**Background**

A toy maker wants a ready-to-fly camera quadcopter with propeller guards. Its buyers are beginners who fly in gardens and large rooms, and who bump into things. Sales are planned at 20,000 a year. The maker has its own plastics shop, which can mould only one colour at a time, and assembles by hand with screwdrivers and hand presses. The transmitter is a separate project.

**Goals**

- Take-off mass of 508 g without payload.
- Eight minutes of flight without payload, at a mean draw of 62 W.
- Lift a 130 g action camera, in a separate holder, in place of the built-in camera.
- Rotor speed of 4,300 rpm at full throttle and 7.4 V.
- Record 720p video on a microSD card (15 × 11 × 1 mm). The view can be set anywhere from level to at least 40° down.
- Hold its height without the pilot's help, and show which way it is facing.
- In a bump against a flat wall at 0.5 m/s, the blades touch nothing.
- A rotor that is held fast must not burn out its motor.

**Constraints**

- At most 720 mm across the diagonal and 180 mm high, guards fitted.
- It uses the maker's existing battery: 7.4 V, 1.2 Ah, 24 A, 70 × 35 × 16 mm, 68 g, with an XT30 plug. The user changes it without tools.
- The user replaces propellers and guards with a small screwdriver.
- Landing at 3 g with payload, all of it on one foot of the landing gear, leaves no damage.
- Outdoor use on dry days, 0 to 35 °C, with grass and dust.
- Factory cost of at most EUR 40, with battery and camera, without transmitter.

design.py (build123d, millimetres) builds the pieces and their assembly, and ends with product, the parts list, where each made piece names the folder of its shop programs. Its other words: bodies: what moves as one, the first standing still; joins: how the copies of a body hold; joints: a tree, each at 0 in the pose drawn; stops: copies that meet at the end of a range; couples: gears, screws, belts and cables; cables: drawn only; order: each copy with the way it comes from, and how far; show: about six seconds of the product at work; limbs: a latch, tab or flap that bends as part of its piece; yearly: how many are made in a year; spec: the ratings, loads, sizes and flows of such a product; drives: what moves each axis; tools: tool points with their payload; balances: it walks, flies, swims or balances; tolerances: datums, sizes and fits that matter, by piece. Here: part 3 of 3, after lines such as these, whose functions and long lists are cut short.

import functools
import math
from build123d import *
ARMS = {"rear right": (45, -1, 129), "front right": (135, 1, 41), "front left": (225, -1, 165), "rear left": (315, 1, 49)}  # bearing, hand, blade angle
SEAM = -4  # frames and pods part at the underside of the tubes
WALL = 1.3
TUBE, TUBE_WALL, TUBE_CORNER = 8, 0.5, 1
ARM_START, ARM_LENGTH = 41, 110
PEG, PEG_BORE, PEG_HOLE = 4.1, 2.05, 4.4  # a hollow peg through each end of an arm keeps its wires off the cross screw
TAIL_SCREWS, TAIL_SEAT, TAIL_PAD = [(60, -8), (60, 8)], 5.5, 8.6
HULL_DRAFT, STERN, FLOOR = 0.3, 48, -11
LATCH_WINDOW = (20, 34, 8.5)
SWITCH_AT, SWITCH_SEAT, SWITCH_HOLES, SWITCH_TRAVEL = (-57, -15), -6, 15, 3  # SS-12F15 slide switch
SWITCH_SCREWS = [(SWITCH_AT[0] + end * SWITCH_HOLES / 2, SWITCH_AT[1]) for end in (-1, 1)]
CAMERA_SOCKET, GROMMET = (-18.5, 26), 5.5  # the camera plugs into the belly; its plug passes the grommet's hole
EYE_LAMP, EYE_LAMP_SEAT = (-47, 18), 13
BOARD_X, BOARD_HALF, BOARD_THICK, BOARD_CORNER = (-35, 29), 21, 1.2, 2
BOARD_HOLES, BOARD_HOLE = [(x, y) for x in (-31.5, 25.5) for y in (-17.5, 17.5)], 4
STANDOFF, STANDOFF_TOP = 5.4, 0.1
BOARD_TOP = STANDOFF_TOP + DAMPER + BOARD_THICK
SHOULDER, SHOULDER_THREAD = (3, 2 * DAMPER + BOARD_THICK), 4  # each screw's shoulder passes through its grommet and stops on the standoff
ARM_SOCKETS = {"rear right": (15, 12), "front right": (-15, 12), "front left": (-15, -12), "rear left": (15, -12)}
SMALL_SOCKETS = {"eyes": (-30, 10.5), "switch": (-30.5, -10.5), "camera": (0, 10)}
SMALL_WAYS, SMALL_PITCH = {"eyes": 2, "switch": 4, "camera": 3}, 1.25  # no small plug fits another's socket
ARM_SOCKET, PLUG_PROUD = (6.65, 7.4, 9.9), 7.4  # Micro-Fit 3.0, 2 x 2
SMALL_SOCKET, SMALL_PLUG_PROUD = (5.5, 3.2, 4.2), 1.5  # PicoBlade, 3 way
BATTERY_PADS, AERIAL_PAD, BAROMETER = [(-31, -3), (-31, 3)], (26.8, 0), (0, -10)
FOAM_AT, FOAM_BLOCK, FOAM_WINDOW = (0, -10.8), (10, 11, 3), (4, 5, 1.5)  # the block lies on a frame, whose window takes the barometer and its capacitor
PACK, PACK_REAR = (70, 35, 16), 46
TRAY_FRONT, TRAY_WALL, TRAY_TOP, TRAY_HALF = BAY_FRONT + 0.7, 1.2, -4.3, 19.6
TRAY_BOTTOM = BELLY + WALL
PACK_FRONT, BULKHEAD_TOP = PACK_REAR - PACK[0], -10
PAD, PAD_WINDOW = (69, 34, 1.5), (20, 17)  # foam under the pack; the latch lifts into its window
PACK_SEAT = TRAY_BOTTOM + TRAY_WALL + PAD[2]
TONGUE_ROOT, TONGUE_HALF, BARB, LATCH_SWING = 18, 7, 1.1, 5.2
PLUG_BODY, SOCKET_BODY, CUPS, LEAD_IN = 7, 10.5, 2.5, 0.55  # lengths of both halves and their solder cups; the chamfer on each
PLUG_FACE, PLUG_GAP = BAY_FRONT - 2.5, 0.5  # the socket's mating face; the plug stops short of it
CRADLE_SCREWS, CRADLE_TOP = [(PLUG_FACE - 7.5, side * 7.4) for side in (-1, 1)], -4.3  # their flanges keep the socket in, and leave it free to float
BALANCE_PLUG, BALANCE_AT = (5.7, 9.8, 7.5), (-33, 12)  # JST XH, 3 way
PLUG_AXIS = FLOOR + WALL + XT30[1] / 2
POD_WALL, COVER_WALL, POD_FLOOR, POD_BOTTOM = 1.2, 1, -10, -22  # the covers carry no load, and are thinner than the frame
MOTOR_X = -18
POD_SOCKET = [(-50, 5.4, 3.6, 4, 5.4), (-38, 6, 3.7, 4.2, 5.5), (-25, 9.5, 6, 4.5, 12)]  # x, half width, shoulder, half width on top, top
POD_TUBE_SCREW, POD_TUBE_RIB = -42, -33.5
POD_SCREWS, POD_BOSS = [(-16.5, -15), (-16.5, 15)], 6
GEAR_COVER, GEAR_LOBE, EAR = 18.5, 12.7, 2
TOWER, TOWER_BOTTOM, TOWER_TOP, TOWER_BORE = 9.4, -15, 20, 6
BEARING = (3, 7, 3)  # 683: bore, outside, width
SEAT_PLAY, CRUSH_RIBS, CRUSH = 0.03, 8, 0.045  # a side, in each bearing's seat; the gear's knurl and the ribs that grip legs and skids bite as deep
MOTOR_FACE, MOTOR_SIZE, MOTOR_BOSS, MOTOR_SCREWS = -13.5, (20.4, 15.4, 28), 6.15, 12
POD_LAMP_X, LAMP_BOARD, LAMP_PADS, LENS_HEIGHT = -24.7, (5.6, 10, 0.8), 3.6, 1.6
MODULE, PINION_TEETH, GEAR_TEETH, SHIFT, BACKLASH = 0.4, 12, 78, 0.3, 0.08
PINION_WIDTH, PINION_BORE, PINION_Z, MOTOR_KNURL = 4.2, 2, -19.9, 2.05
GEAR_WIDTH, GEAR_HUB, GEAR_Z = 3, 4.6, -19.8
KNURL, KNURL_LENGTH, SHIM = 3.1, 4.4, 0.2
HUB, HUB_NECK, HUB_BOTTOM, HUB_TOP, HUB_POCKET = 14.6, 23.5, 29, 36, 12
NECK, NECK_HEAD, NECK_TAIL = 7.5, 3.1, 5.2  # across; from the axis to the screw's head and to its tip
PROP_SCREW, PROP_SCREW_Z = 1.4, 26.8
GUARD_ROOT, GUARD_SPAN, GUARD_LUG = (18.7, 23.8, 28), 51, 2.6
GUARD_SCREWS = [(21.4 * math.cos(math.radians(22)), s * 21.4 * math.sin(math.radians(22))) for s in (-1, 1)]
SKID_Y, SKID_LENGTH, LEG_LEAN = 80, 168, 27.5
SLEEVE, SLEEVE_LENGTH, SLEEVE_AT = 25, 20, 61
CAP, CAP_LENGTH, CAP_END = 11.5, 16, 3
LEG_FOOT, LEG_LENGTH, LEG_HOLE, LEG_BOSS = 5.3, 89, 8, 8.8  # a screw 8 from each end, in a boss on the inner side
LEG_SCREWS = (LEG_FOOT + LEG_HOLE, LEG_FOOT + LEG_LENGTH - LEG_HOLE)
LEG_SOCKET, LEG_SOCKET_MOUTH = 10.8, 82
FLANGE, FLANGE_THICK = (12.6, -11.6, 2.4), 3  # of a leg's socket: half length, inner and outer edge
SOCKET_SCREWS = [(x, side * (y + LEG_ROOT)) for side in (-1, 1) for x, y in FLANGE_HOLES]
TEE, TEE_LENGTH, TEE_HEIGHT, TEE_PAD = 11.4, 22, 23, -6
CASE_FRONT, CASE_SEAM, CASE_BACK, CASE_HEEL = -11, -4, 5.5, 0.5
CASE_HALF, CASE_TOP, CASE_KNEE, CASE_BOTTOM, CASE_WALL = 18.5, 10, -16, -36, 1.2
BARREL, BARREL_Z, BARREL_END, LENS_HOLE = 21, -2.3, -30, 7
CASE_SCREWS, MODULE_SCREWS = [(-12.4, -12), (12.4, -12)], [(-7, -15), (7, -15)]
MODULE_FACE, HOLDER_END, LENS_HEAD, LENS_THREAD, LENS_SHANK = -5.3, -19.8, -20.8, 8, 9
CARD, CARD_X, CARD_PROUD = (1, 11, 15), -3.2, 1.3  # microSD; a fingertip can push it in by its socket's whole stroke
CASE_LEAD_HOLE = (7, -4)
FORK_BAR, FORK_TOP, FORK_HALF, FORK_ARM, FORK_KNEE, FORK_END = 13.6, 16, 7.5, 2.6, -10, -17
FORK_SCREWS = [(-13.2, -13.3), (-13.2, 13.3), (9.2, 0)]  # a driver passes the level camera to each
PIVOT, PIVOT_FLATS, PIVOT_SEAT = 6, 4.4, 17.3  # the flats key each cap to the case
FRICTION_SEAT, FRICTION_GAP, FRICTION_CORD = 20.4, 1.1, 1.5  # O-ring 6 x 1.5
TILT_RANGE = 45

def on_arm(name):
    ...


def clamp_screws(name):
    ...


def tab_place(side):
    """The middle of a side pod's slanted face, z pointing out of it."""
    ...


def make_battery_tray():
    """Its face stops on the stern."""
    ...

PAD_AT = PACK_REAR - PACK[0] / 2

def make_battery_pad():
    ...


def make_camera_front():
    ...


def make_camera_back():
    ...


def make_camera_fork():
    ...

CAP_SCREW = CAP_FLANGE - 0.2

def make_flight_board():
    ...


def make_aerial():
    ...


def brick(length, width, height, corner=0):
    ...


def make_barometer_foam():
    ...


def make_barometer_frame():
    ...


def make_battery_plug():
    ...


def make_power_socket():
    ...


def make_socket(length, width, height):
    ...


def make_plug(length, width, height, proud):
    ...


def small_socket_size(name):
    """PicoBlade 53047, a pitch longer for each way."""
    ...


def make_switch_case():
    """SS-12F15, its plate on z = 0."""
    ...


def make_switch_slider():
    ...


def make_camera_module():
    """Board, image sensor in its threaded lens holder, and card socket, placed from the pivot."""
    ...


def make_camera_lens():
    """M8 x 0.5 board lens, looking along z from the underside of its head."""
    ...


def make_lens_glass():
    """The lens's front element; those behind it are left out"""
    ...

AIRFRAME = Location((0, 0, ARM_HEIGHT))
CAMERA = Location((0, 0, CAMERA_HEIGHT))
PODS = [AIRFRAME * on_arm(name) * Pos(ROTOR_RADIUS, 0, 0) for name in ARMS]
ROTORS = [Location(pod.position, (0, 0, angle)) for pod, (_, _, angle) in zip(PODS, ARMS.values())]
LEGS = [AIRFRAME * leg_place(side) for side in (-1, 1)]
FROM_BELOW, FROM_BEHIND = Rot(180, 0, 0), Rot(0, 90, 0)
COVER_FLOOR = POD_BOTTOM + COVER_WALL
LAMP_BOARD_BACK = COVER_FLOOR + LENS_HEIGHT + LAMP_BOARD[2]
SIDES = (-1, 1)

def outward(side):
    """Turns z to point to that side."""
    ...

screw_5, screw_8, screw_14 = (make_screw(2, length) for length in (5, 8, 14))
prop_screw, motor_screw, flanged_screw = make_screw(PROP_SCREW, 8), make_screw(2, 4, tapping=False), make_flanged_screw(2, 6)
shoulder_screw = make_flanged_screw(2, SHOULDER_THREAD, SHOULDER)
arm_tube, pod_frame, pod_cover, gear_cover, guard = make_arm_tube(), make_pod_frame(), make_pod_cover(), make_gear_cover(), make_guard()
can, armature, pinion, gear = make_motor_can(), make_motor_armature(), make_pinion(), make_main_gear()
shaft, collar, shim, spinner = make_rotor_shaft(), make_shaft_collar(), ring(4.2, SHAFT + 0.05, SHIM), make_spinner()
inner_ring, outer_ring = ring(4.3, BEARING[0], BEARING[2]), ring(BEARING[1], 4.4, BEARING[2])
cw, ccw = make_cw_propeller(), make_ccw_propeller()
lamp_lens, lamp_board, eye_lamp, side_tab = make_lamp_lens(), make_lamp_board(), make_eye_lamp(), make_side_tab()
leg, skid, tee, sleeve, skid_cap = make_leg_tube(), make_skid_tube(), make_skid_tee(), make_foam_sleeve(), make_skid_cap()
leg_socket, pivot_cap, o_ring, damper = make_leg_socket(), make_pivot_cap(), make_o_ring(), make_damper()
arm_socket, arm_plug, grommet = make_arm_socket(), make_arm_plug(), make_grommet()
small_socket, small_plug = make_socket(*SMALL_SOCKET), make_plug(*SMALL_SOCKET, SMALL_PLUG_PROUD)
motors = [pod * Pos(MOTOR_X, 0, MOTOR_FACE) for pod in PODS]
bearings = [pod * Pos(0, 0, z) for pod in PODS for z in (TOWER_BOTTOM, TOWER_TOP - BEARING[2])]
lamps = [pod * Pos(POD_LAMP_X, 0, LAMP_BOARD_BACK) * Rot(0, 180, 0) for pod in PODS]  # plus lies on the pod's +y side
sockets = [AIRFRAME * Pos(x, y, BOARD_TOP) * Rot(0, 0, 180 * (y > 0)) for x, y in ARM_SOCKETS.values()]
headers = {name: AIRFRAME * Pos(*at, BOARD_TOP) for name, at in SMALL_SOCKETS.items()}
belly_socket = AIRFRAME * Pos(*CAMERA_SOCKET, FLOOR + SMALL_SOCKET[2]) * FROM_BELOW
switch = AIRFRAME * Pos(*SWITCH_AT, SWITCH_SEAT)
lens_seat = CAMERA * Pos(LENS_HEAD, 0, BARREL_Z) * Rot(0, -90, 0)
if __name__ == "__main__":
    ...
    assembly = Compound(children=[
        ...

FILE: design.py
        *[AIRFRAME * on_arm(name) * Pos(*at, SEAM - 1.6) * FROM_BELOW * screw_8 for name in ARMS for at in clamp_screws(name)],  # Clamp screw
        *[AIRFRAME * Pos(*at, TAIL_SEAT) * FROM_BELOW * screw_8 for at in TAIL_SCREWS],  # Canopy screw
        *[pod * pod_frame for pod in PODS],  # Pod frame
        *[pod * pod_cover for pod in PODS],  # Pod cover
        *[pod * gear_cover for pod in PODS],  # Gear cover
        *[pod * Pos(POD_TUBE_SCREW, 0, POD_SOCKET[0][4]) * screw_14 for pod in PODS],  # Tube screw
        *[pod * Pos(*at, POD_FLOOR - EAR) * FROM_BELOW * screw_14 for pod in PODS for at in POD_SCREWS],  # Pod screw
        *[motor * can for motor in motors],  # Motor can
        *[motor * armature for motor in motors],  # Motor armature
        *[pod * Pos(MOTOR_X, side * MOTOR_SCREWS / 2, TOWER_BOTTOM) * FROM_BELOW * motor_screw for pod in PODS for side in SIDES],  # Motor lock screw
        *[pod * Pos(MOTOR_X, 0, PINION_Z) * pinion for pod in PODS],  # Pinion
        *[pod * Pos(0, 0, GEAR_Z) * Rot(0, 0, 180 / GEAR_TEETH) * gear for pod in PODS],  # Main gear
        *[rotor * Pos(0, 0, GEAR_Z) * shaft for rotor in ROTORS],  # Rotor shaft
        *[pod * Pos(0, 0, TOWER_BOTTOM - SHIM) * shim for pod in PODS],  # Shim
        *[place * inner_ring for place in bearings],  # Bearing inner ring
        *[place * outer_ring for place in bearings],  # Bearing outer ring
        *[pod * Pos(0, 0, TOWER_TOP) * collar for pod in PODS],  # Shaft collar
        *[rotor * cw for rotor in ROTORS[::2]],  # CW propeller
        *[rotor * ccw for rotor in ROTORS[1::2]],  # CCW propeller
        *[rotor * Pos(0, -NECK_HEAD - 0.05, PROP_SCREW_Z) * outward(-1) * prop_screw for rotor in ROTORS],  # Propeller screw
        *[ROTORS[k] * Pos(0, 0, HUB_TOP) * spinner for k in (1, 2)],  # Front spinner
        *[ROTORS[k] * Pos(0, 0, HUB_TOP) * spinner for k in (0, 3)],  # Rear spinner
        *[pod * guard for pod in PODS],  # Guard
        *[pod * Pos(*at, POD_FLOOR - GUARD_LUG) * FROM_BELOW * screw_8 for pod in PODS for at in GUARD_SCREWS],  # Guard screw
        *[pod * Pos(POD_LAMP_X, 0, COVER_FLOOR) * lamp_lens for pod in PODS],  # Lamp lens
        *[lamps[k] * lamp_board for k in (1, 2)],  # Red lamp board
        *[lamps[k] * lamp_board for k in (0, 3)],  # Green lamp board
        *[AIRFRAME * Pos(EYE_LAMP[0], side * EYE_LAMP[1], EYE_LAMP_SEAT) * eye_lamp for side in SIDES],  # Eye lamp
        AIRFRAME * Pos(0, 0, BOARD_TOP - BOARD_THICK) * make_flight_board(),  # Flight board-1
        AIRFRAME * Pos(*AERIAL_PAD, BOARD_TOP - BOARD_THICK) * make_aerial(),  # Aerial-1
        *[AIRFRAME * Pos(*at, BOARD_TOP - BOARD_THICK) * damper for at in BOARD_HOLES],  # Board damper
        *[AIRFRAME * Pos(*at, STANDOFF_TOP) * shoulder_screw for at in BOARD_HOLES],  # Board screw
        AIRFRAME * Pos(*FOAM_AT, BOARD_TOP) * make_barometer_frame(),  # Barometer frame-1
        AIRFRAME * Pos(*FOAM_AT, BOARD_TOP + FOAM_WINDOW[2]) * make_barometer_foam(),  # Barometer foam-1
        *[place * arm_socket for place in sockets],  # Arm socket
        *[place * arm_plug for place in sockets],  # Arm plug
        headers["eyes"] * make_socket(*small_socket_size("eyes")),  # Two-pin socket-1
        headers["eyes"] * make_plug(*small_socket_size("eyes"), SMALL_PLUG_PROUD),  # Two-pin plug-1
        headers["camera"] * small_socket,  # Small socket-1
        headers["camera"] * small_plug,  # Small plug-1
        headers["switch"] * make_socket(*small_socket_size("switch")),  # Four-pin socket-1
        headers["switch"] * make_plug(*small_socket_size("switch"), SMALL_PLUG_PROUD),  # Four-pin plug-1
        switch * make_switch_case(),  # Power switch-1
        switch * make_switch_slider(),  # Switch slider-1
        *[AIRFRAME * Pos(*at, SWITCH_SEAT + 0.4) * screw_5 for at in SWITCH_SCREWS],  # Switch screw
        belly_socket * small_socket,  # Camera socket-1
        belly_socket * small_plug,  # Camera plug-1
        CAMERA * Pos(CASE_BACK - WALL, *CASE_LEAD_HOLE) * FROM_BEHIND * grommet,  # Grommet-1
        AIRFRAME * Pos(PLUG_FACE, 0, PLUG_AXIS) * make_power_socket(),  # Power socket-1
        *[AIRFRAME * Pos(*at, CRADLE_TOP) * flanged_screw for at in CRADLE_SCREWS],  # Cradle screw
        AIRFRAME * make_battery_tray(),  # Battery tray-1
        AIRFRAME * Pos(PAD_AT, 0, PACK_SEAT - PAD[2]) * make_battery_pad(),  # Battery pad-1
        AIRFRAME * Pos(PAD_AT, 0, PACK_SEAT) * brick(*PACK, 2),  # Battery-1
        AIRFRAME * Pos(PLUG_FACE + PLUG_GAP, 0, PLUG_AXIS) * make_battery_plug(),  # Battery plug-1
        AIRFRAME * Pos(*BALANCE_AT, TRAY_BOTTOM + TRAY_WALL) * brick(*BALANCE_PLUG),  # Balance plug-1
        *[place * Pos(0, 0, LEG_FOOT) * leg for place in LEGS],  # Leg tube
        *[place * skid for place in LEGS],  # Skid tube
        *[place * tee for place in LEGS],  # Skid tee
        *[place * Rot(0, 90 * end, 0) * Pos(0, 0, SLEEVE_AT) * sleeve for place in LEGS for end in SIDES],  # Foam sleeve
        *[place * Rot(0, 90 * end, 0) * Pos(0, 0, SKID_LENGTH / 2 + CAP_END - CAP_LENGTH) * skid_cap for place in LEGS for end in SIDES],  # Skid cap
        *[place * Pos(0, 0, TEE_PAD) * FROM_BELOW * screw_14 for place in LEGS],  # Skid screw
        *[place * Pos(0, -LEG_BOSS - 0.04, along) * outward(-1) * screw_8 for along in LEG_SCREWS for place in LEGS],  # Leg screw
        *[place * Pos(0, 0, LEG_SOCKET_MOUTH) * leg_socket for place in LEGS],  # Leg socket
        *[AIRFRAME * Pos(*at, FLOOR - FLANGE_THICK) * FROM_BELOW * screw_8 for at in SOCKET_SCREWS],  # Socket screw
        CAMERA * make_camera_fork(),  # Camera fork-1
        *[CAMERA * Pos(*at, FORK_BAR) * FROM_BELOW * screw_8 for at in FORK_SCREWS],  # Fork screw
        CAMERA * make_camera_front(),  # Camera front-1
        CAMERA * make_camera_back(),  # Camera back-1
        CAMERA * make_camera_module(),  # Camera module-1
        lens_seat * make_camera_lens(),  # Camera lens-1
        lens_seat * make_lens_glass(),  # Lens glass-1
        CAMERA * Pos(CARD_X, 0, CASE_BOTTOM - CARD_PROUD) * brick(*CARD),  # Memory card-1
        *[CAMERA * Pos(MODULE_FACE + 1, *at) * FROM_BEHIND * screw_5 for at in MODULE_SCREWS],  # Module screw
        *[CAMERA * Pos(CASE_SEAM + 2.6, *at) * FROM_BEHIND * screw_8 for at in CASE_SCREWS],  # Case screw
        *[CAMERA * outward(side) * Pos(0, 0, PIVOT_SEAT) * pivot_cap for side in SIDES],  # Pivot cap
        *[CAMERA * outward(side) * Pos(0, 0, FRICTION_SEAT + FRICTION_GAP / 2) * o_ring for side in SIDES],  # Friction ring
        *[CAMERA * outward(side) * Pos(0, 0, PIVOT_SEAT + CAP_SCREW) * screw_8 for side in SIDES],  # Pivot screw
    ])


def copies(name, numbers):
    return [f"{name}-{n}" for n in numbers]


def made(name, material, finish, folder=None):
    return {name: {"folder": folder or name.lower().replace(" ", "_"), "material": material, "finish": finish}}


def bought(name, what, **more):
    return {name: {"bought": what, **more}}


BLACK, ORANGE = "#26292a plastic", "#f0561e plastic"
MOTOR = "brushed DC motor 20 x 15 x 30, 7.4 V, 0.5 ohm, 29000 rpm at 4.5 A, 5 A peak, knurled shaft, with suppression capacitors"
LENS = "board lens M8 x 0.5, f 3.6"
SMALL_PLUG = "PicoBlade 1.25 mm plug, 3 way, keyed, 1 A"
SWITCH = "slide switch SS-12F15, 3 mm travel, 0.5 A"
pieces = (
    made("Lower frame", "ABS", BLACK) | made("Upper frame", "ABS", BLACK) | made("Canopy", "ABS", BLACK)
    | made("Left eye lens", "PC", "clear orange plastic") | made("Right eye lens", "PC", "clear orange plastic")
    | made("Side tab", "ABS", ORANGE) | made("Battery tray", "ABS", BLACK)
    | made("Arm tube", "aluminium 6063-T6", "aluminium") | made("Leg tube", "aluminium 6063-T6", "aluminium") | made("Skid tube", "aluminium 6063-T6", "aluminium")
    | made("Pod frame", "PA6-GF30", BLACK) | made("Pod cover", "ABS", BLACK) | made("Gear cover", "ABS", BLACK)
    | made("Pinion", "brass C360", "brass") | made("Main gear", "acetal (POM)", "white plastic")
    | made("Rotor shaft", "stainless steel 420", "stainless steel") | made("Shaft collar", "aluminium 6061-T6", "aluminium")
    | made("CW propeller", "ABS", "#3c3f40 plastic") | made("CCW propeller", "ABS", "#3c3f40 plastic")
    | made("Front spinner", "ABS", ORANGE, "spinner") | made("Rear spinner", "ABS", "#c8c8d0 plastic", "spinner")
    | made("Guard", "PP-GF30", "#232e2b plastic") | made("Lamp lens", "PC", "clear")
    | made("Red lamp board", "FR4", "green") | made("Green lamp board", "FR4", "green") | made("Flight board", "FR4", "blue")
    | made("Barometer foam", "foam", "black foam") | made("Barometer frame", "foam", "black foam") | made("Battery pad", "foam", "black foam") | made("Aerial", "copper", "copper")
    | made("Leg socket", "PA6-GF30", BLACK) | made("Skid tee", "PA6-GF30", BLACK) | made("Foam sleeve", "foam", "black foam") | made("Skid cap", "TPE", "black rubber")
    | made("Camera fork", "ABS", BLACK) | made("Camera front", "ABS", BLACK) | made("Camera back", "ABS", BLACK) | made("Pivot cap", "ABS", BLACK)
    | bought("Motor can", MOTOR, material="steel", finish="zinc steel", grams=17,
             threads=[{"male": False, "d": 2, "pitch": 0.4, "from": [0, side * MOTOR_SCREWS / 2, 0], "to": [0, side * MOTOR_SCREWS / 2, 3.4]} for side in SIDES])
    | bought("Motor armature", MOTOR, material="steel", finish="steel", grams=9)
    | bought("Bearing inner ring", "BEARING 683") | bought("Bearing outer ring", "BEARING 683")  # balls and shields are left out
    | bought("Shim", "shim washer 3 x 4.2 x 0.2", material="steel", finish="steel")
    | bought("Eye lamp", "LED 5", finish="clear")
    | bought("Board damper", "silicone damping grommet, 30 Shore A, for a 4 mm hole, 3 mm bore, 5.2 high", material="silicone", finish="white rubber")
    # Plugs and sockets are their housings, without contacts
    | bought("Arm socket", "Micro-Fit 3.0 header 2 x 2, 8 A", material="PA6", finish="black plastic", grams=0.7)
    | bought("Arm plug", "Micro-Fit 3.0 plug 2 x 2, keyed, 8 A", material="PA6", finish="white plastic", grams=0.6)
    | bought("Small socket", "PicoBlade 1.25 mm header, 3 way, 1 A", material="PA6", finish="white plastic", grams=0.1)
    | bought("Camera socket", "PicoBlade 1.25 mm wire-to-wire socket, 3 way, 1 A", material="PA6", finish="white plastic", grams=0.1)
    | bought("Small plug", SMALL_PLUG, material="PA6", finish="white plastic", grams=0.1) | bought("Camera plug", SMALL_PLUG, material="PA6", finish="white plastic", grams=0.1)
    | bought("Power switch", SWITCH, material="steel", finish="zinc steel", grams=0.9) | bought("Switch slider", SWITCH, material="PA6", finish="black plastic", grams=0.1)
    | bought("Power socket", "XT30 socket, 15 A, 30 A peak", material="PA6", finish="yellow plastic", grams=1)
    | bought("Battery plug", "XT30 plug, 15 A, 30 A peak", material="PA6", finish="yellow plastic", grams=1)
    | bought("Battery", "LiPo battery pack 2S 7.4 V 1.2 Ah 20C with protection, thermistor, balance lead, and polarised plug on 15 mm leads", finish="silver plastic", grams=68)
    | bought("Camera module", "720p recorder board with image sensor, M8 holder and microSD socket, 7.4 V 1 W", finish="black plastic", grams=6,
             threads=[{"male": False, "d": LENS_THREAD, "pitch": 0.5, "from": [HOLDER_END, 0, BARREL_Z], "to": [MODULE_FACE - 4, 0, BARREL_Z]}])
    | bought("Lens glass", LENS, material="glass", finish="clear", grams=0.2)
    | bought("Camera lens", LENS, finish="black plastic", grams=1.8,
             threads=[{"male": True, "d": LENS_THREAD, "pitch": 0.5, "from": [0, 0, 0], "to": [0, 0, -LENS_SHANK]}])
    | bought("Memory card", "microSD card 4 GB", finish="black plastic", grams=0.3)
    | bought("Warning label", "printed self-adhesive label 36 x 11: rotors cut, keep hands away until they stand still", finish="#f2c81e plastic", grams=0.1)
    | bought("Balance plug", "JST XH plug, 3 way, keyed", material="PA6", finish="white plastic", grams=0.3)
    | bought("Grommet", "slit grommet for a 5.5 hole, 1.7 bore", material="rubber", finish="black rubber")
    | bought("Friction ring", "ORING 6x1.5")  # silicone, 50 Shore A
    | bought("Motor lock screw", "ISO7045 M2x4")  # with a nylon patch
    | bought("Propeller screw", f"TAPPING {PROP_SCREW}x8")
)

for length, names in {5: ["Module", "Switch"], 8: ["Clamp", "Canopy", "Guard", "Leg", "Socket", "Fork", "Case", "Pivot"], 14: ["Frame", "Tube", "Pod", "Skid"]}.items():
    for name in names:
        pieces |= bought(f"{name} screw", f"TAPPING 2x{length}")
for name, ways in (("Two-pin", SMALL_WAYS["eyes"]), ("Four-pin", SMALL_WAYS["switch"])):
    pieces |= bought(f"{name} socket", f"PicoBlade 1.25 mm header, {ways} way, 1 A", material="PA6", finish="white plastic", grams=0.1)
    pieces |= bought(f"{name} plug", f"PicoBlade 1.25 mm plug, {ways} way, keyed, 1 A", material="PA6", finish="white plastic", grams=0.1)
for name, length, more in (("Board", SHOULDER_THREAD, ", with a shoulder 3 x 5 for grommets"), ("Cradle", 6, "")):
    pieces |= bought(f"{name} screw", f"washer-head thread-forming screw 2 x {length}, cross recess{more}", material="steel", finish="zinc steel",
                     threads=[{"male": True, "d": 2, "pitch": -0.9, "from": [0, 0, 0], "to": [0, 0, -length]}])


def put(names, way=None, travel=None):
    names = [names] if isinstance(names, str) else names
    return {"put": names} | ({"from": list(way), "travel": travel} if way else {})


def group(name, *its_steps):
    return {"group": name, "steps": list(its_steps)}


def point(place, x, y, z):
    return [round(v, 3) for v in (place * Pos(x, y, z)).position]


def heading(place, x, y, z):
    return [round(v, 4) for v in ((place * Pos(x, y, z)).position - place.position).normalized()]


def wire(d, colour, *stations):
    """Each station: body, frame of reference, point, direction."""
    return {"d": d, "finish": f"{colour} plastic", "through": [[body, point(place, *at), heading(place, *way)] for body, place, at, way in stations]}


UP, DOWN, FORWARD, AFT = (0, 0, 1), (0, 0, -1), (-1, 0, 0), (1, 0, 0)
PROPELLERS = ["CW propeller-1", "CCW propeller-1", "CW propeller-2", "CCW propeller-2"]
SPINNERS = ["Rear spinner-1", "Front spinner-1", "Front spinner-2", "Rear spinner-2"]
LAMP_BOARDS = ["Green lamp board-1", "Red lamp board-1", "Red lamp board-2", "Green lamp board-2"]
HEADERS, HEADER_PLUGS = ([f"{size} {half}-1" for size in ("Two-pin", "Small", "Four-pin")] for half in ("socket", "plug"))
RATIO = GEAR_TEETH / PINION_TEETH
# Each motor gives 1.7 mN m an ampere beyond its 0.3 A of idling, and the gears pass 93% of that. At the rotor:
#   hover 3200 rpm, 0.026 N m, 2.8 A; with the payload in the camera's place 3500 rpm, 0.031 N m, 3.3 A;
#   full throttle at 7.4 V 4300 rpm, 0.047 N m, 4.9 A and 260 g of thrust
RATED_TORQUE, PEAK_TORQUE, FULL_RPM = 0.031, 0.048, 4300  # at 3.3 A; at the board's limit of 5 A; under the blades' load

bodies, joints, joins, couples, drives, order, last_steps, cables = {"frame": ["Lower frame-1"]}, [], [], [], [], [], [], []
for n, (name, (_, hand, _)) in enumerate(ARMS.items(), 1):
    pod, rotor, motor, pair = PODS[n - 1], f"{name} rotor", f"{name} motor", (2 * n - 1, 2 * n)
    propeller, spinner_copy, lamp_copy = PROPELLERS[n - 1], SPINNERS[n - 1], LAMP_BOARDS[n - 1]
    bodies[rotor] = [f"Rotor shaft-{n}", f"Main gear-{n}", f"Shim-{n}", f"Shaft collar-{n}", *copies("Bearing inner ring", pair), propeller, f"Propeller screw-{n}", spinner_copy]
    bodies[motor] = [f"Motor armature-{n}", f"Pinion-{n}"]
    joints += [{"name": rotor, "type": "hinge", "on": "frame", "moves": rotor, "at": point(pod, 0, 0, 0), "axis": [0, 0, hand]},
               {"name": motor, "type": "hinge", "on": "frame", "moves": motor, "at": point(pod, MOTOR_X, 0, 0), "axis": [0, 0, hand]}]
    couples.append({"follows": motor, "drive": rotor, "ratio": -RATIO, "between": [f"Pinion-{n}", f"Main gear-{n}"]})
    drives.append({"joint": rotor, "by": [f"Motor can-{n}", f"Motor armature-{n}"], "rated": RATED_TORQUE, "peak": PEAK_TORQUE, "speed": 6 * FULL_RPM, "brake": False})
    joins += [[f"Pinion-{n}", f"Motor armature-{n}", "press"], [f"Main gear-{n}", f"Rotor shaft-{n}", "press"], [spinner_copy, propeller, "snap"],
              *([ring_copy, f"Pod frame-{n}", "press"] for ring_copy in copies("Bearing outer ring", pair)),
              *([ring_copy, f"Rotor shaft-{n}", "press"] for ring_copy in copies("Bearing inner ring", pair)),  # a push fit by hand
              [f"Lamp lens-{n}", f"Gear cover-{n}", "glue"], [lamp_copy, f"Lamp lens-{n}", "glue"],
              [f"Arm socket-{n}", "Flight board-1", "solder"], [f"Arm plug-{n}", f"Arm socket-{n}", "snap"]]
    order += [
        group(f"motor {n}", put([f"Motor can-{n}", f"Motor armature-{n}"]), put(f"Pinion-{n}", DOWN, 10)),
        group(f"spindle {n}", put(f"Rotor shaft-{n}"), put(f"Main gear-{n}", DOWN, 10), put(f"Shim-{n}", UP, 60)),
        group(f"gear cover {n}", put(f"Gear cover-{n}"), put(f"Lamp lens-{n}", UP, 15), put(lamp_copy, UP, 15)),
        group(f"arm {n}", put(f"Pod frame-{n}"),
              put([f"Bearing inner ring-{pair[0]}", f"Bearing outer ring-{pair[0]}"], DOWN, 10),
              put([f"Bearing inner ring-{pair[1]}", f"Bearing outer ring-{pair[1]}"], UP, 10),
              put(f"@motor {n}", UP, 45), put(copies("Motor lock screw", pair), DOWN, 10), put(f"@spindle {n}", DOWN, 60),
              put(f"Arm tube-{n}", UP, 30), put(f"Pod cover-{n}", UP, 45), put(f"Tube screw-{n}", UP, 20),
              put(f"@gear cover {n}", DOWN, 15), put(copies("Pod screw", pair), DOWN, 25))]
    last_steps += [put(f"Shaft collar-{n}", UP, 20), put(propeller, UP, 20), put(f"Propeller screw-{n}", heading(ROTORS[n - 1], 0, -1, 0), 15), put(spinner_copy, UP, 15),
                   put(f"Guard-{n}", DOWN, 60), put(copies("Guard screw", pair), DOWN, 15)]

for n, place in enumerate(LEGS, 1):
    ends = [(2 * n - 1, heading(place, -1, 0, 0)), (2 * n, heading(place, 1, 0, 0))]
    joins += [[f"{part}-{k}", f"Skid tube-{n}", "press"] for part in ("Foam sleeve", "Skid cap") for k, _ in ends]
    joins += [[f"Skid tube-{n}", f"Skid tee-{n}", "press"], *([f"Leg tube-{n}", f"{seat}-{n}", "press"] for seat in ("Skid tee", "Leg socket"))]
    order.append(group(f"skid {n}", put(f"Skid tee-{n}"), put(f"Skid tube-{n}", AFT, 100), put(f"Skid screw-{n}", heading(place, 0, 0, -1), 20),
                       put(f"Leg tube-{n}", heading(place, *UP), 25), put(f"Leg screw-{n}", heading(place, 0, -1, 0), 15),
                       put(f"Leg socket-{n}", heading(place, *UP), 20), put(f"Leg screw-{n + 2}", heading(place, 0, -1, 0), 15),
                       *(put(f"Foam sleeve-{k}", way, 40) for k, way in ends), *(put(f"Skid cap-{k}", way, 20) for k, way in ends)))

EIGHT, FOUR, THREE, TWO = (range(1, count + 1) for count in (8, 4, 3, 2))
order += [
    group("lower frame", put("Lower frame-1"), put(["Power switch-1", "Switch slider-1"], UP, 20), put(copies("Switch screw", TWO), UP, 15), put("Camera socket-1", DOWN, 8), put("Warning label-1", DOWN, 8)),
    # The power socket's leads are soldered to the board here, on the bench
    group("board", put("Flight board-1"), put(copies("Arm socket", FOUR) + HEADERS, UP, 15), put(["Barometer frame-1", "Aerial-1"], UP, 15),
          put("Barometer foam-1", UP, 15), put(copies("Board damper", FOUR), UP, 8)),
    group("canopy", put("Canopy-1"), put(["Left eye lens-1", "Right eye lens-1"], UP, 25)),
    group("optics", put("Camera module-1"), put(["Camera lens-1", "Lens glass-1"], FORWARD, 12)),  # screwed in to focus and locked with a drop of glue
    *(group(f"pivot {n}", put(f"Pivot cap-{n}"), put(f"Friction ring-{n}", (0, -side, 0), 8)) for n, side in zip(TWO, SIDES)),
    group("camera", put("Camera front-1"), put("@optics", AFT, 30), put(copies("Module screw", TWO), AFT, 10), put("Camera back-1", AFT, 15), put("Grommet-1", AFT, 8),
          put(copies("Case screw", TWO), AFT, 20), put("Memory card-1", DOWN, 20), put("Camera fork-1", UP, 35),
          *(step for n, side in zip(TWO, SIDES) for step in (put(f"@pivot {n}", (0, side, 0), 10), put(f"Pivot screw-{n}", (0, side, 0), 15)))),
    group("battery", put("Battery tray-1"), put("Battery pad-1", UP, 25), put("Battery-1", UP, 25), put(["Battery plug-1", "Balance plug-1"], UP, 25)),
    put("Upper frame-1"), *(put(f"Side tab-{n}", list(tab_place(side).z_dir), 10) for n, side in zip(TWO, SIDES)), put(copies("Eye lamp", TWO), UP, 15),
    # The upper frame lies on its back: each arm drops into its channel and over its peg, and its plug is passed through the deck before the lower frame comes
    *(put(f"@arm {n}", DOWN, 30) for n in FOUR),
    put("@lower frame", DOWN, 30), put(copies("Frame screw", FOUR) + copies("Clamp screw", EIGHT), DOWN, 25),
    put("@board", UP, 25), put("Power socket-1", UP, 25), put(copies("Board screw", FOUR) + copies("Cradle screw", TWO), UP, 25),
    put(copies("Arm plug", FOUR) + HEADER_PLUGS, UP, 20),
    put("@canopy", UP, 35), put(["Frame screw-5", *copies("Canopy screw", TWO)], DOWN, 25),
    *(put(f"@skid {n}", DOWN, 20) for n in TWO), put(copies("Socket screw", EIGHT), DOWN, 15),
    put("@camera", DOWN, 10), put(copies("Fork screw", THREE), DOWN, 60), put("Camera plug-1", DOWN, 10),
    *last_steps, put("@battery", AFT, 105),
]

bodies |= {
    "camera": ["Camera front-1", "Camera back-1", "Camera module-1", "Camera lens-1", "Lens glass-1", "Memory card-1", "Grommet-1", *(c for part in ("Module screw", "Case screw", "Pivot cap", "Pivot screw", "Friction ring") for c in copies(part, TWO))],
    "tray": ["Battery tray-1", "Battery pad-1", "Battery-1", "Battery plug-1", "Balance plug-1"],
    "slider": ["Switch slider-1"],
}
joints += [
    {"name": "camera tilt", "type": "hinge", "on": "frame", "moves": "camera", "at": point(CAMERA, 0, 0, 0), "axis": [0, -1, 0], "range": [0, TILT_RANGE], "holds_by": ["Friction ring-1", "Camera fork-1"]},
    {"name": "battery tray", "type": "slide", "on": "frame", "moves": "tray", "at": point(AIRFRAME, 0, 0, TRAY_BOTTOM), "axis": [1, 0, 0], "range": [0, 101], "comes_out": True,
     "after": {"tray latch": LATCH_SWING}, "holds_by": ["Battery tray-1", "Lower frame-1"]},
    {"name": "power switch", "type": "slide", "on": "frame", "moves": "slider", "at": point(AIRFRAME, *SWITCH_AT, FLOOR), "axis": [1, 0, 0], "range": [0, SWITCH_TRAVEL], "holds_by": ["Switch slider-1", "Power switch-1"]},
]
joins += [
    ["Left eye lens-1", "Canopy-1", "glue"], ["Right eye lens-1", "Canopy-1", "glue"], ["Lens glass-1", "Camera lens-1", "glue"],
    *([f"{part}-{n}", "Upper frame-1", "glue"] for part in ("Side tab", "Eye lamp") for n in TWO),
    *([header, "Flight board-1", "solder"] for header in HEADERS), ["Aerial-1", "Flight board-1", "solder"],
    *([plug, header, "press"] for plug, header in zip(HEADER_PLUGS, HEADERS)), ["Camera plug-1", "Camera socket-1", "press"],  # held by their friction locks
    ["Memory card-1", "Camera module-1", "press"],  # held by the socket's push-push catch
    ["Barometer frame-1", "Flight board-1", "glue"], ["Barometer foam-1", "Barometer frame-1", "glue"],  # the frame is sticky on both faces, the open-cell block on neither
    ["Battery pad-1", "Battery tray-1", "glue"], ["Battery-1", "Battery pad-1", "glue"],  # the pad is sticky on both faces
    ["Camera socket-1", "Lower frame-1", "glue"], ["Battery plug-1", "Battery tray-1", "glue"],  # hot melt keeps them in; ledges and grooves take the plugging force
    *([f"Board damper-{n}", "Flight board-1", "snap"] for n in FOUR),
    ["Grommet-1", "Camera back-1", "snap"], ["Balance plug-1", "Battery tray-1", "rests"],
    ["Warning label-1", "Lower frame-1", "glue"],
]

# Supply rails and what hangs on them
#   VBAT 7.4 V, 9 A mean and 20 A peak: battery, with its own protection against shorts and deep discharge > XT30 > 18 AWG pair > flight board.
#     Each motor (2.8 A in hover, 5 A peak): one low-side transistor with a flyback diode, over a shunt of 10 milliohms > arm plug > two 24 AWG wires through its arm.
#     An amplifier of gain 20 turns each shunt's drop into 0.2 V an ampere. The processor reads it in the middle of each pulse,
#     and shortens the pulses to hold 5 A; a blocked motor would draw 15 A. When a motor stays at that limit
#     for 0.3 s on less than two thirds of the supply's volts, it is blocked, cold or hot: all four are cut until the throttle is closed.
#   VSW 7.2 V, 0.3 A: VBAT > resettable fuse, 0.75 A 16 V > power switch (four-pin plug, wires on its outer pins) > diode.
#     Pod lamps (8 mA each): one transistor > arm plug > two 30 AWG wires. Eye lamps (in series, 12 mA): the same transistor > two-pin plug.
#     Camera (0.14 A): small plug, three pins > socket in the belly > camera plug > three-core lead, whose third core starts the recording.
#   3.3 V, 40 mA: regulator on VSW. Processor, six-axis sensor, barometer, amplifiers and radio lie on the board; the aerial is a 31 mm wire.
#   There is no stop button. With the switch off or the processor reset by its watchdog, pull-downs hold all four transistors off; when the radio is lost, the processor cuts the motors.
#   The camera's leads and the balance lead are each drawn as one cable, without the knot behind the grommet
PLUG_TOP, SMALL_TOP = BOARD_TOP + ARM_SOCKET[2] + PLUG_PROUD, BOARD_TOP + SMALL_SOCKET[2] + SMALL_PLUG_PROUD
# All arm sockets have one pin-out: battery plus, motor's switched minus, lamp's plus, lamp's minus. The motor pair of a clockwise rotor
# crosses in its pod, and so reaches the motor's terminals the other way round.
# Pins 1 to 4: colour, diameter, place in the plug, side and level in the tube
ARM_WIRES = [("red", 1.3, (-1.5, 1.5), 1, 1.2), ("black", 1.3, (1.5, 1.5), -1, 1.2), ("white", 0.8, (-1.5, -1.5), 1, -1), ("blue", 0.8, (1.5, -1.5), -1, -1)]
DROPS = {(-1, 1): (27.2, 0), (1, 1): (29.4, -2.4), (-1, -1): (25.5, -1.6), (1, -1): (26.5, -4.4)}  # by a pin's corner in the rear right plug: the radius at which its wire drops, and how far aside
LANE = (PEG / 2 + TUBE / 2 - TUBE_WALL) / 2  # between peg and wall
for name, pod in zip(ARMS, PODS):
    arm, (x, y) = AIRFRAME * on_arm(name), ARM_SOCKETS[name]
    mirrored, turn = math.copysign(1, x * y), math.copysign(1, y)
    for colour, d, (along, across), side, level in ARM_WIRES:
        radius, aside = DROPS[math.copysign(1, along * mirrored), math.copysign(1, across)]
        start = Vector(x + along * turn, y + across * turn, PLUG_TOP)
        drop = (on_arm(name) * Pos(radius, aside * mirrored, PLUG_TOP)).position
        lane, inner_lane = LANE * side, 2.2 * side
        stations = [(AIRFRAME, start, UP), (AIRFRAME, (start + drop) / 2 + Vector(0, 0, (drop - start).length / 2), drop - start), (AIRFRAME, drop, DOWN),
                    (arm, (33, inner_lane, 6.4 + level / 3), (1, 0, -0.6)), (arm, (ARM_START + 1, lane, level), AFT)]
        stations += [(pod, (-38, lane, level), AFT), (pod, (-31.5, inner_lane, level), AFT)]
        terminal = MOTOR_FACE + MOTOR_SIZE[2] - 2.3
        if d > 1 and ARMS[name][1] < 0:
            stations += [(pod, (-27.3 + 0.7 * side, 0, 6.3), (0.1, -0.6 * side, 1)), (pod, (-26.6, -inner_lane, terminal), UP)]
        elif d > 1:
            stations += [(pod, (-26.8, inner_lane, 6), UP), (pod, (-26.6, inner_lane, terminal), UP)]
        else:
            stations += [(pod, (-28.1, inner_lane, -4.5), DOWN), (pod, (-28.1, inner_lane, -12.5), DOWN), (pod, (-26.4, 1.3 * inner_lane, -15.7), (1, 0.2 * inner_lane, -0.7)),
                         (pod, (POD_LAMP_X, side * LAMP_PADS, LAMP_BOARD_BACK), DOWN)]
        cables.append(wire(d, colour, *(("frame", *station) for station in stations)))


def frame_wire(d, colour, *stations):
    return wire(d, colour, *(("frame", AIRFRAME, at, way) for at, way in stations))


(eye_x, eye_y), (switch_x, switch_y), (camera_x, camera_y) = SMALL_SOCKETS.values()
SOCKET_CUPS, LEAD_EXIT = PLUG_FACE - SOCKET_BODY - CUPS, BULKHEAD_TOP + 1.4
for side, (pad_x, pad_y), colour in zip(SIDES, BATTERY_PADS, ("black", "red")):
    y = 2.5 * side
    cables += [
        wire(2, colour, ("tray", AIRFRAME, (PACK_FRONT, y - 3, LEAD_EXIT), FORWARD), ("tray", AIRFRAME, (PLUG_FACE + PLUG_GAP + PLUG_BODY + CUPS, y, PLUG_AXIS), FORWARD)),
        frame_wire(2, colour, ((SOCKET_CUPS, y, PLUG_AXIS), FORWARD), ((SOCKET_CUPS - 6.4, y, -0.7), UP), ((SOCKET_CUPS, y, 7), (1, 0, 0.45)), ((-39, pad_y, 12), AFT), ((pad_x, pad_y, BOARD_TOP), DOWN)),
        frame_wire(0.8, "white", ((switch_x + 1.5 * SMALL_PITCH * side, switch_y, SMALL_TOP), UP), ((-36, -8.5 + 0.6 * side, 13.5 + 0.6 * side), (-1, 0.3, 0)), ((-45, -7.5 + 0.6 * side, 9), (-1, 0, -0.8)),
                   ((-51.5 - 0.8 * side, -10.5 + 0.6 * side, 5.6), (-0.7, -1, -0.1)), ((SWITCH_AT[0] + 1.5 - 1.5 * side, SWITCH_AT[1], SWITCH_SEAT + 8.4), DOWN)),
        frame_wire(0.8, colour, ((eye_x + SMALL_PITCH / 2 * side, eye_y, SMALL_TOP), UP), ((-36, 8.5 - 0.6 * side, 13.5 + 0.6 * side), (-1, -0.3, 0)), ((-43.4, 7.2 + side, 8.5), DOWN),
                   *[((-41.5, 0, 3.5), (0, -1, 0))] * (side < 0),
                   ((-44, 12.5 * side, 3.5), (-0.3, side, 0)), ((EYE_LAMP[0] + 1.25, EYE_LAMP[1] * side, EYE_LAMP_SEAT - 4), UP)),
    ]
cables += [
    frame_wire(0.8, "white", ((EYE_LAMP[0] - 1.25, -EYE_LAMP[1], EYE_LAMP_SEAT - 4), DOWN), ((-46.5, -13, 2), (0.6, 1, -0.3)), ((-41, 0, 1.5), (0, 1, 0)), ((-46.5, 13, 2), (-0.6, 1, 0.3)),
               ((EYE_LAMP[0] - 1.25, EYE_LAMP[1], EYE_LAMP_SEAT - 4), UP)),
    wire(1.2, "red", ("tray", AIRFRAME, (*BALANCE_AT, TRAY_BOTTOM + TRAY_WALL + BALANCE_PLUG[2]), UP), ("tray", AIRFRAME, (PACK_FRONT, BALANCE_AT[1], LEAD_EXIT), AFT)),
    frame_wire(1.8, "black", ((camera_x, camera_y, SMALL_TOP), UP), ((-1.4, 15.6, 14.6), (-0.25, 1, 0)), ((-3, 21.4, 9), (-0.15, 0.1, -1)),
               ((-11, 24.8, 2), (-1, 0.3, -0.25)), ((*CAMERA_SOCKET, FLOOR + SMALL_SOCKET[2]), DOWN)),
    wire(1.8, "black", *(("frame", AIRFRAME, at, way) for at, way in (((*CAMERA_SOCKET, FLOOR - SMALL_PLUG_PROUD), DOWN),
                                                                  ((-9, 25.5, -29), (1, 0, -0.5)), ((12, 24.5, -38), (1, -0.1, -0.6)), ((22, 15, -52), (0, -0.8, -1)))),
         ("camera", CAMERA, (CASE_BACK + 4, *CASE_LEAD_HOLE), FORWARD), ("camera", CAMERA, (MODULE_FACE + 1, *CASE_LEAD_HOLE), FORWARD)),
]

ROTOR_JOINTS = [f"{name} rotor" for name in ARMS]
product = {
    "name": "Toy camera quadcopter with rotor guards",
    "yearly": 20000,
    "pieces": pieces,
    "bodies": bodies,
    "joins": joins,
    "joints": joints,
    "couples": couples,
    "drives": drives,
    "limbs": [{"name": "tray latch", "of": "Battery tray-1", "at": point(AIRFRAME, TONGUE_ROOT, 0, TRAY_BOTTOM + TRAY_WALL / 2), "axis": [0, -1, 0], "range": [0, LATCH_SWING],
               "box": [[TONGUE_ROOT, -TONGUE_HALF - 0.5, TRAY_BOTTOM - BARB - 0.5], [LATCH_WINDOW[1] + 0.4, TONGUE_HALF + 0.5, TRAY_BOTTOM + TRAY_WALL + 0.3]]}],
    "stops": [{"joint": "camera tilt", "at": angle, "between": [half, "Camera fork-1"]} for angle, half in ((0, "Camera front-1"), (TILT_RANGE, "Camera back-1"))]
    + [{"joint": "battery tray", "at": 0, "between": ["Battery tray-1", "Lower frame-1"]}]
    + [{"joint": "power switch", "at": travel, "between": ["Switch slider-1", "Power switch-1"]} for travel in (0, SWITCH_TRAVEL)],
    # The payload is an action camera, whose holder takes the fork's place on its pins and three screws
    "tools": [{"on": "Camera fork-1", "at": point(CAMERA, 0, 0, FORK_BAR), "payload_kg": 0.13}],
    "balances": True,
    # The core pins of the bores that grip or centre are held closer than a mould usually is
    "tolerances": {
        "Pod frame": {"features": [{"at": [0, 0, z], "d": BEARING[1] + 2 * SEAT_PLAY, "size": [-0.06, 0.025]} for z in (TOWER_BOTTOM + BEARING[2] / 2, TOWER_TOP - BEARING[2] / 2)]},
        "Main gear": {"features": [{"at": [0, 0, GEAR_HUB / 2], "d": KNURL - 2 * CRUSH, "size": [-0.06, 0.01]}]},
    },
    "cables": cables,
    "order": order,
    "show": [{"move": {"camera tilt": TILT_RANGE}, "seconds": 0.8},
             {"move": {"camera tilt": TILT_RANGE / 3, "power switch": SWITCH_TRAVEL}, "seconds": 0.6},
             {"light": True, "seconds": 0.3},
             {"move": {rotor: 360 for rotor in ROTOR_JOINTS}, "seconds": 1.2},
             {"move": {rotor: 2880 for rotor in ROTOR_JOINTS}, "seconds": 3.4, "steady": True}],
    "spec": {"grams": 508, "size": [None, None, 158], "volts": 7.4, "watts": 62, "run_hours": 8 / 60, "use": "toy, outdoor", "rpm": FULL_RPM},
}
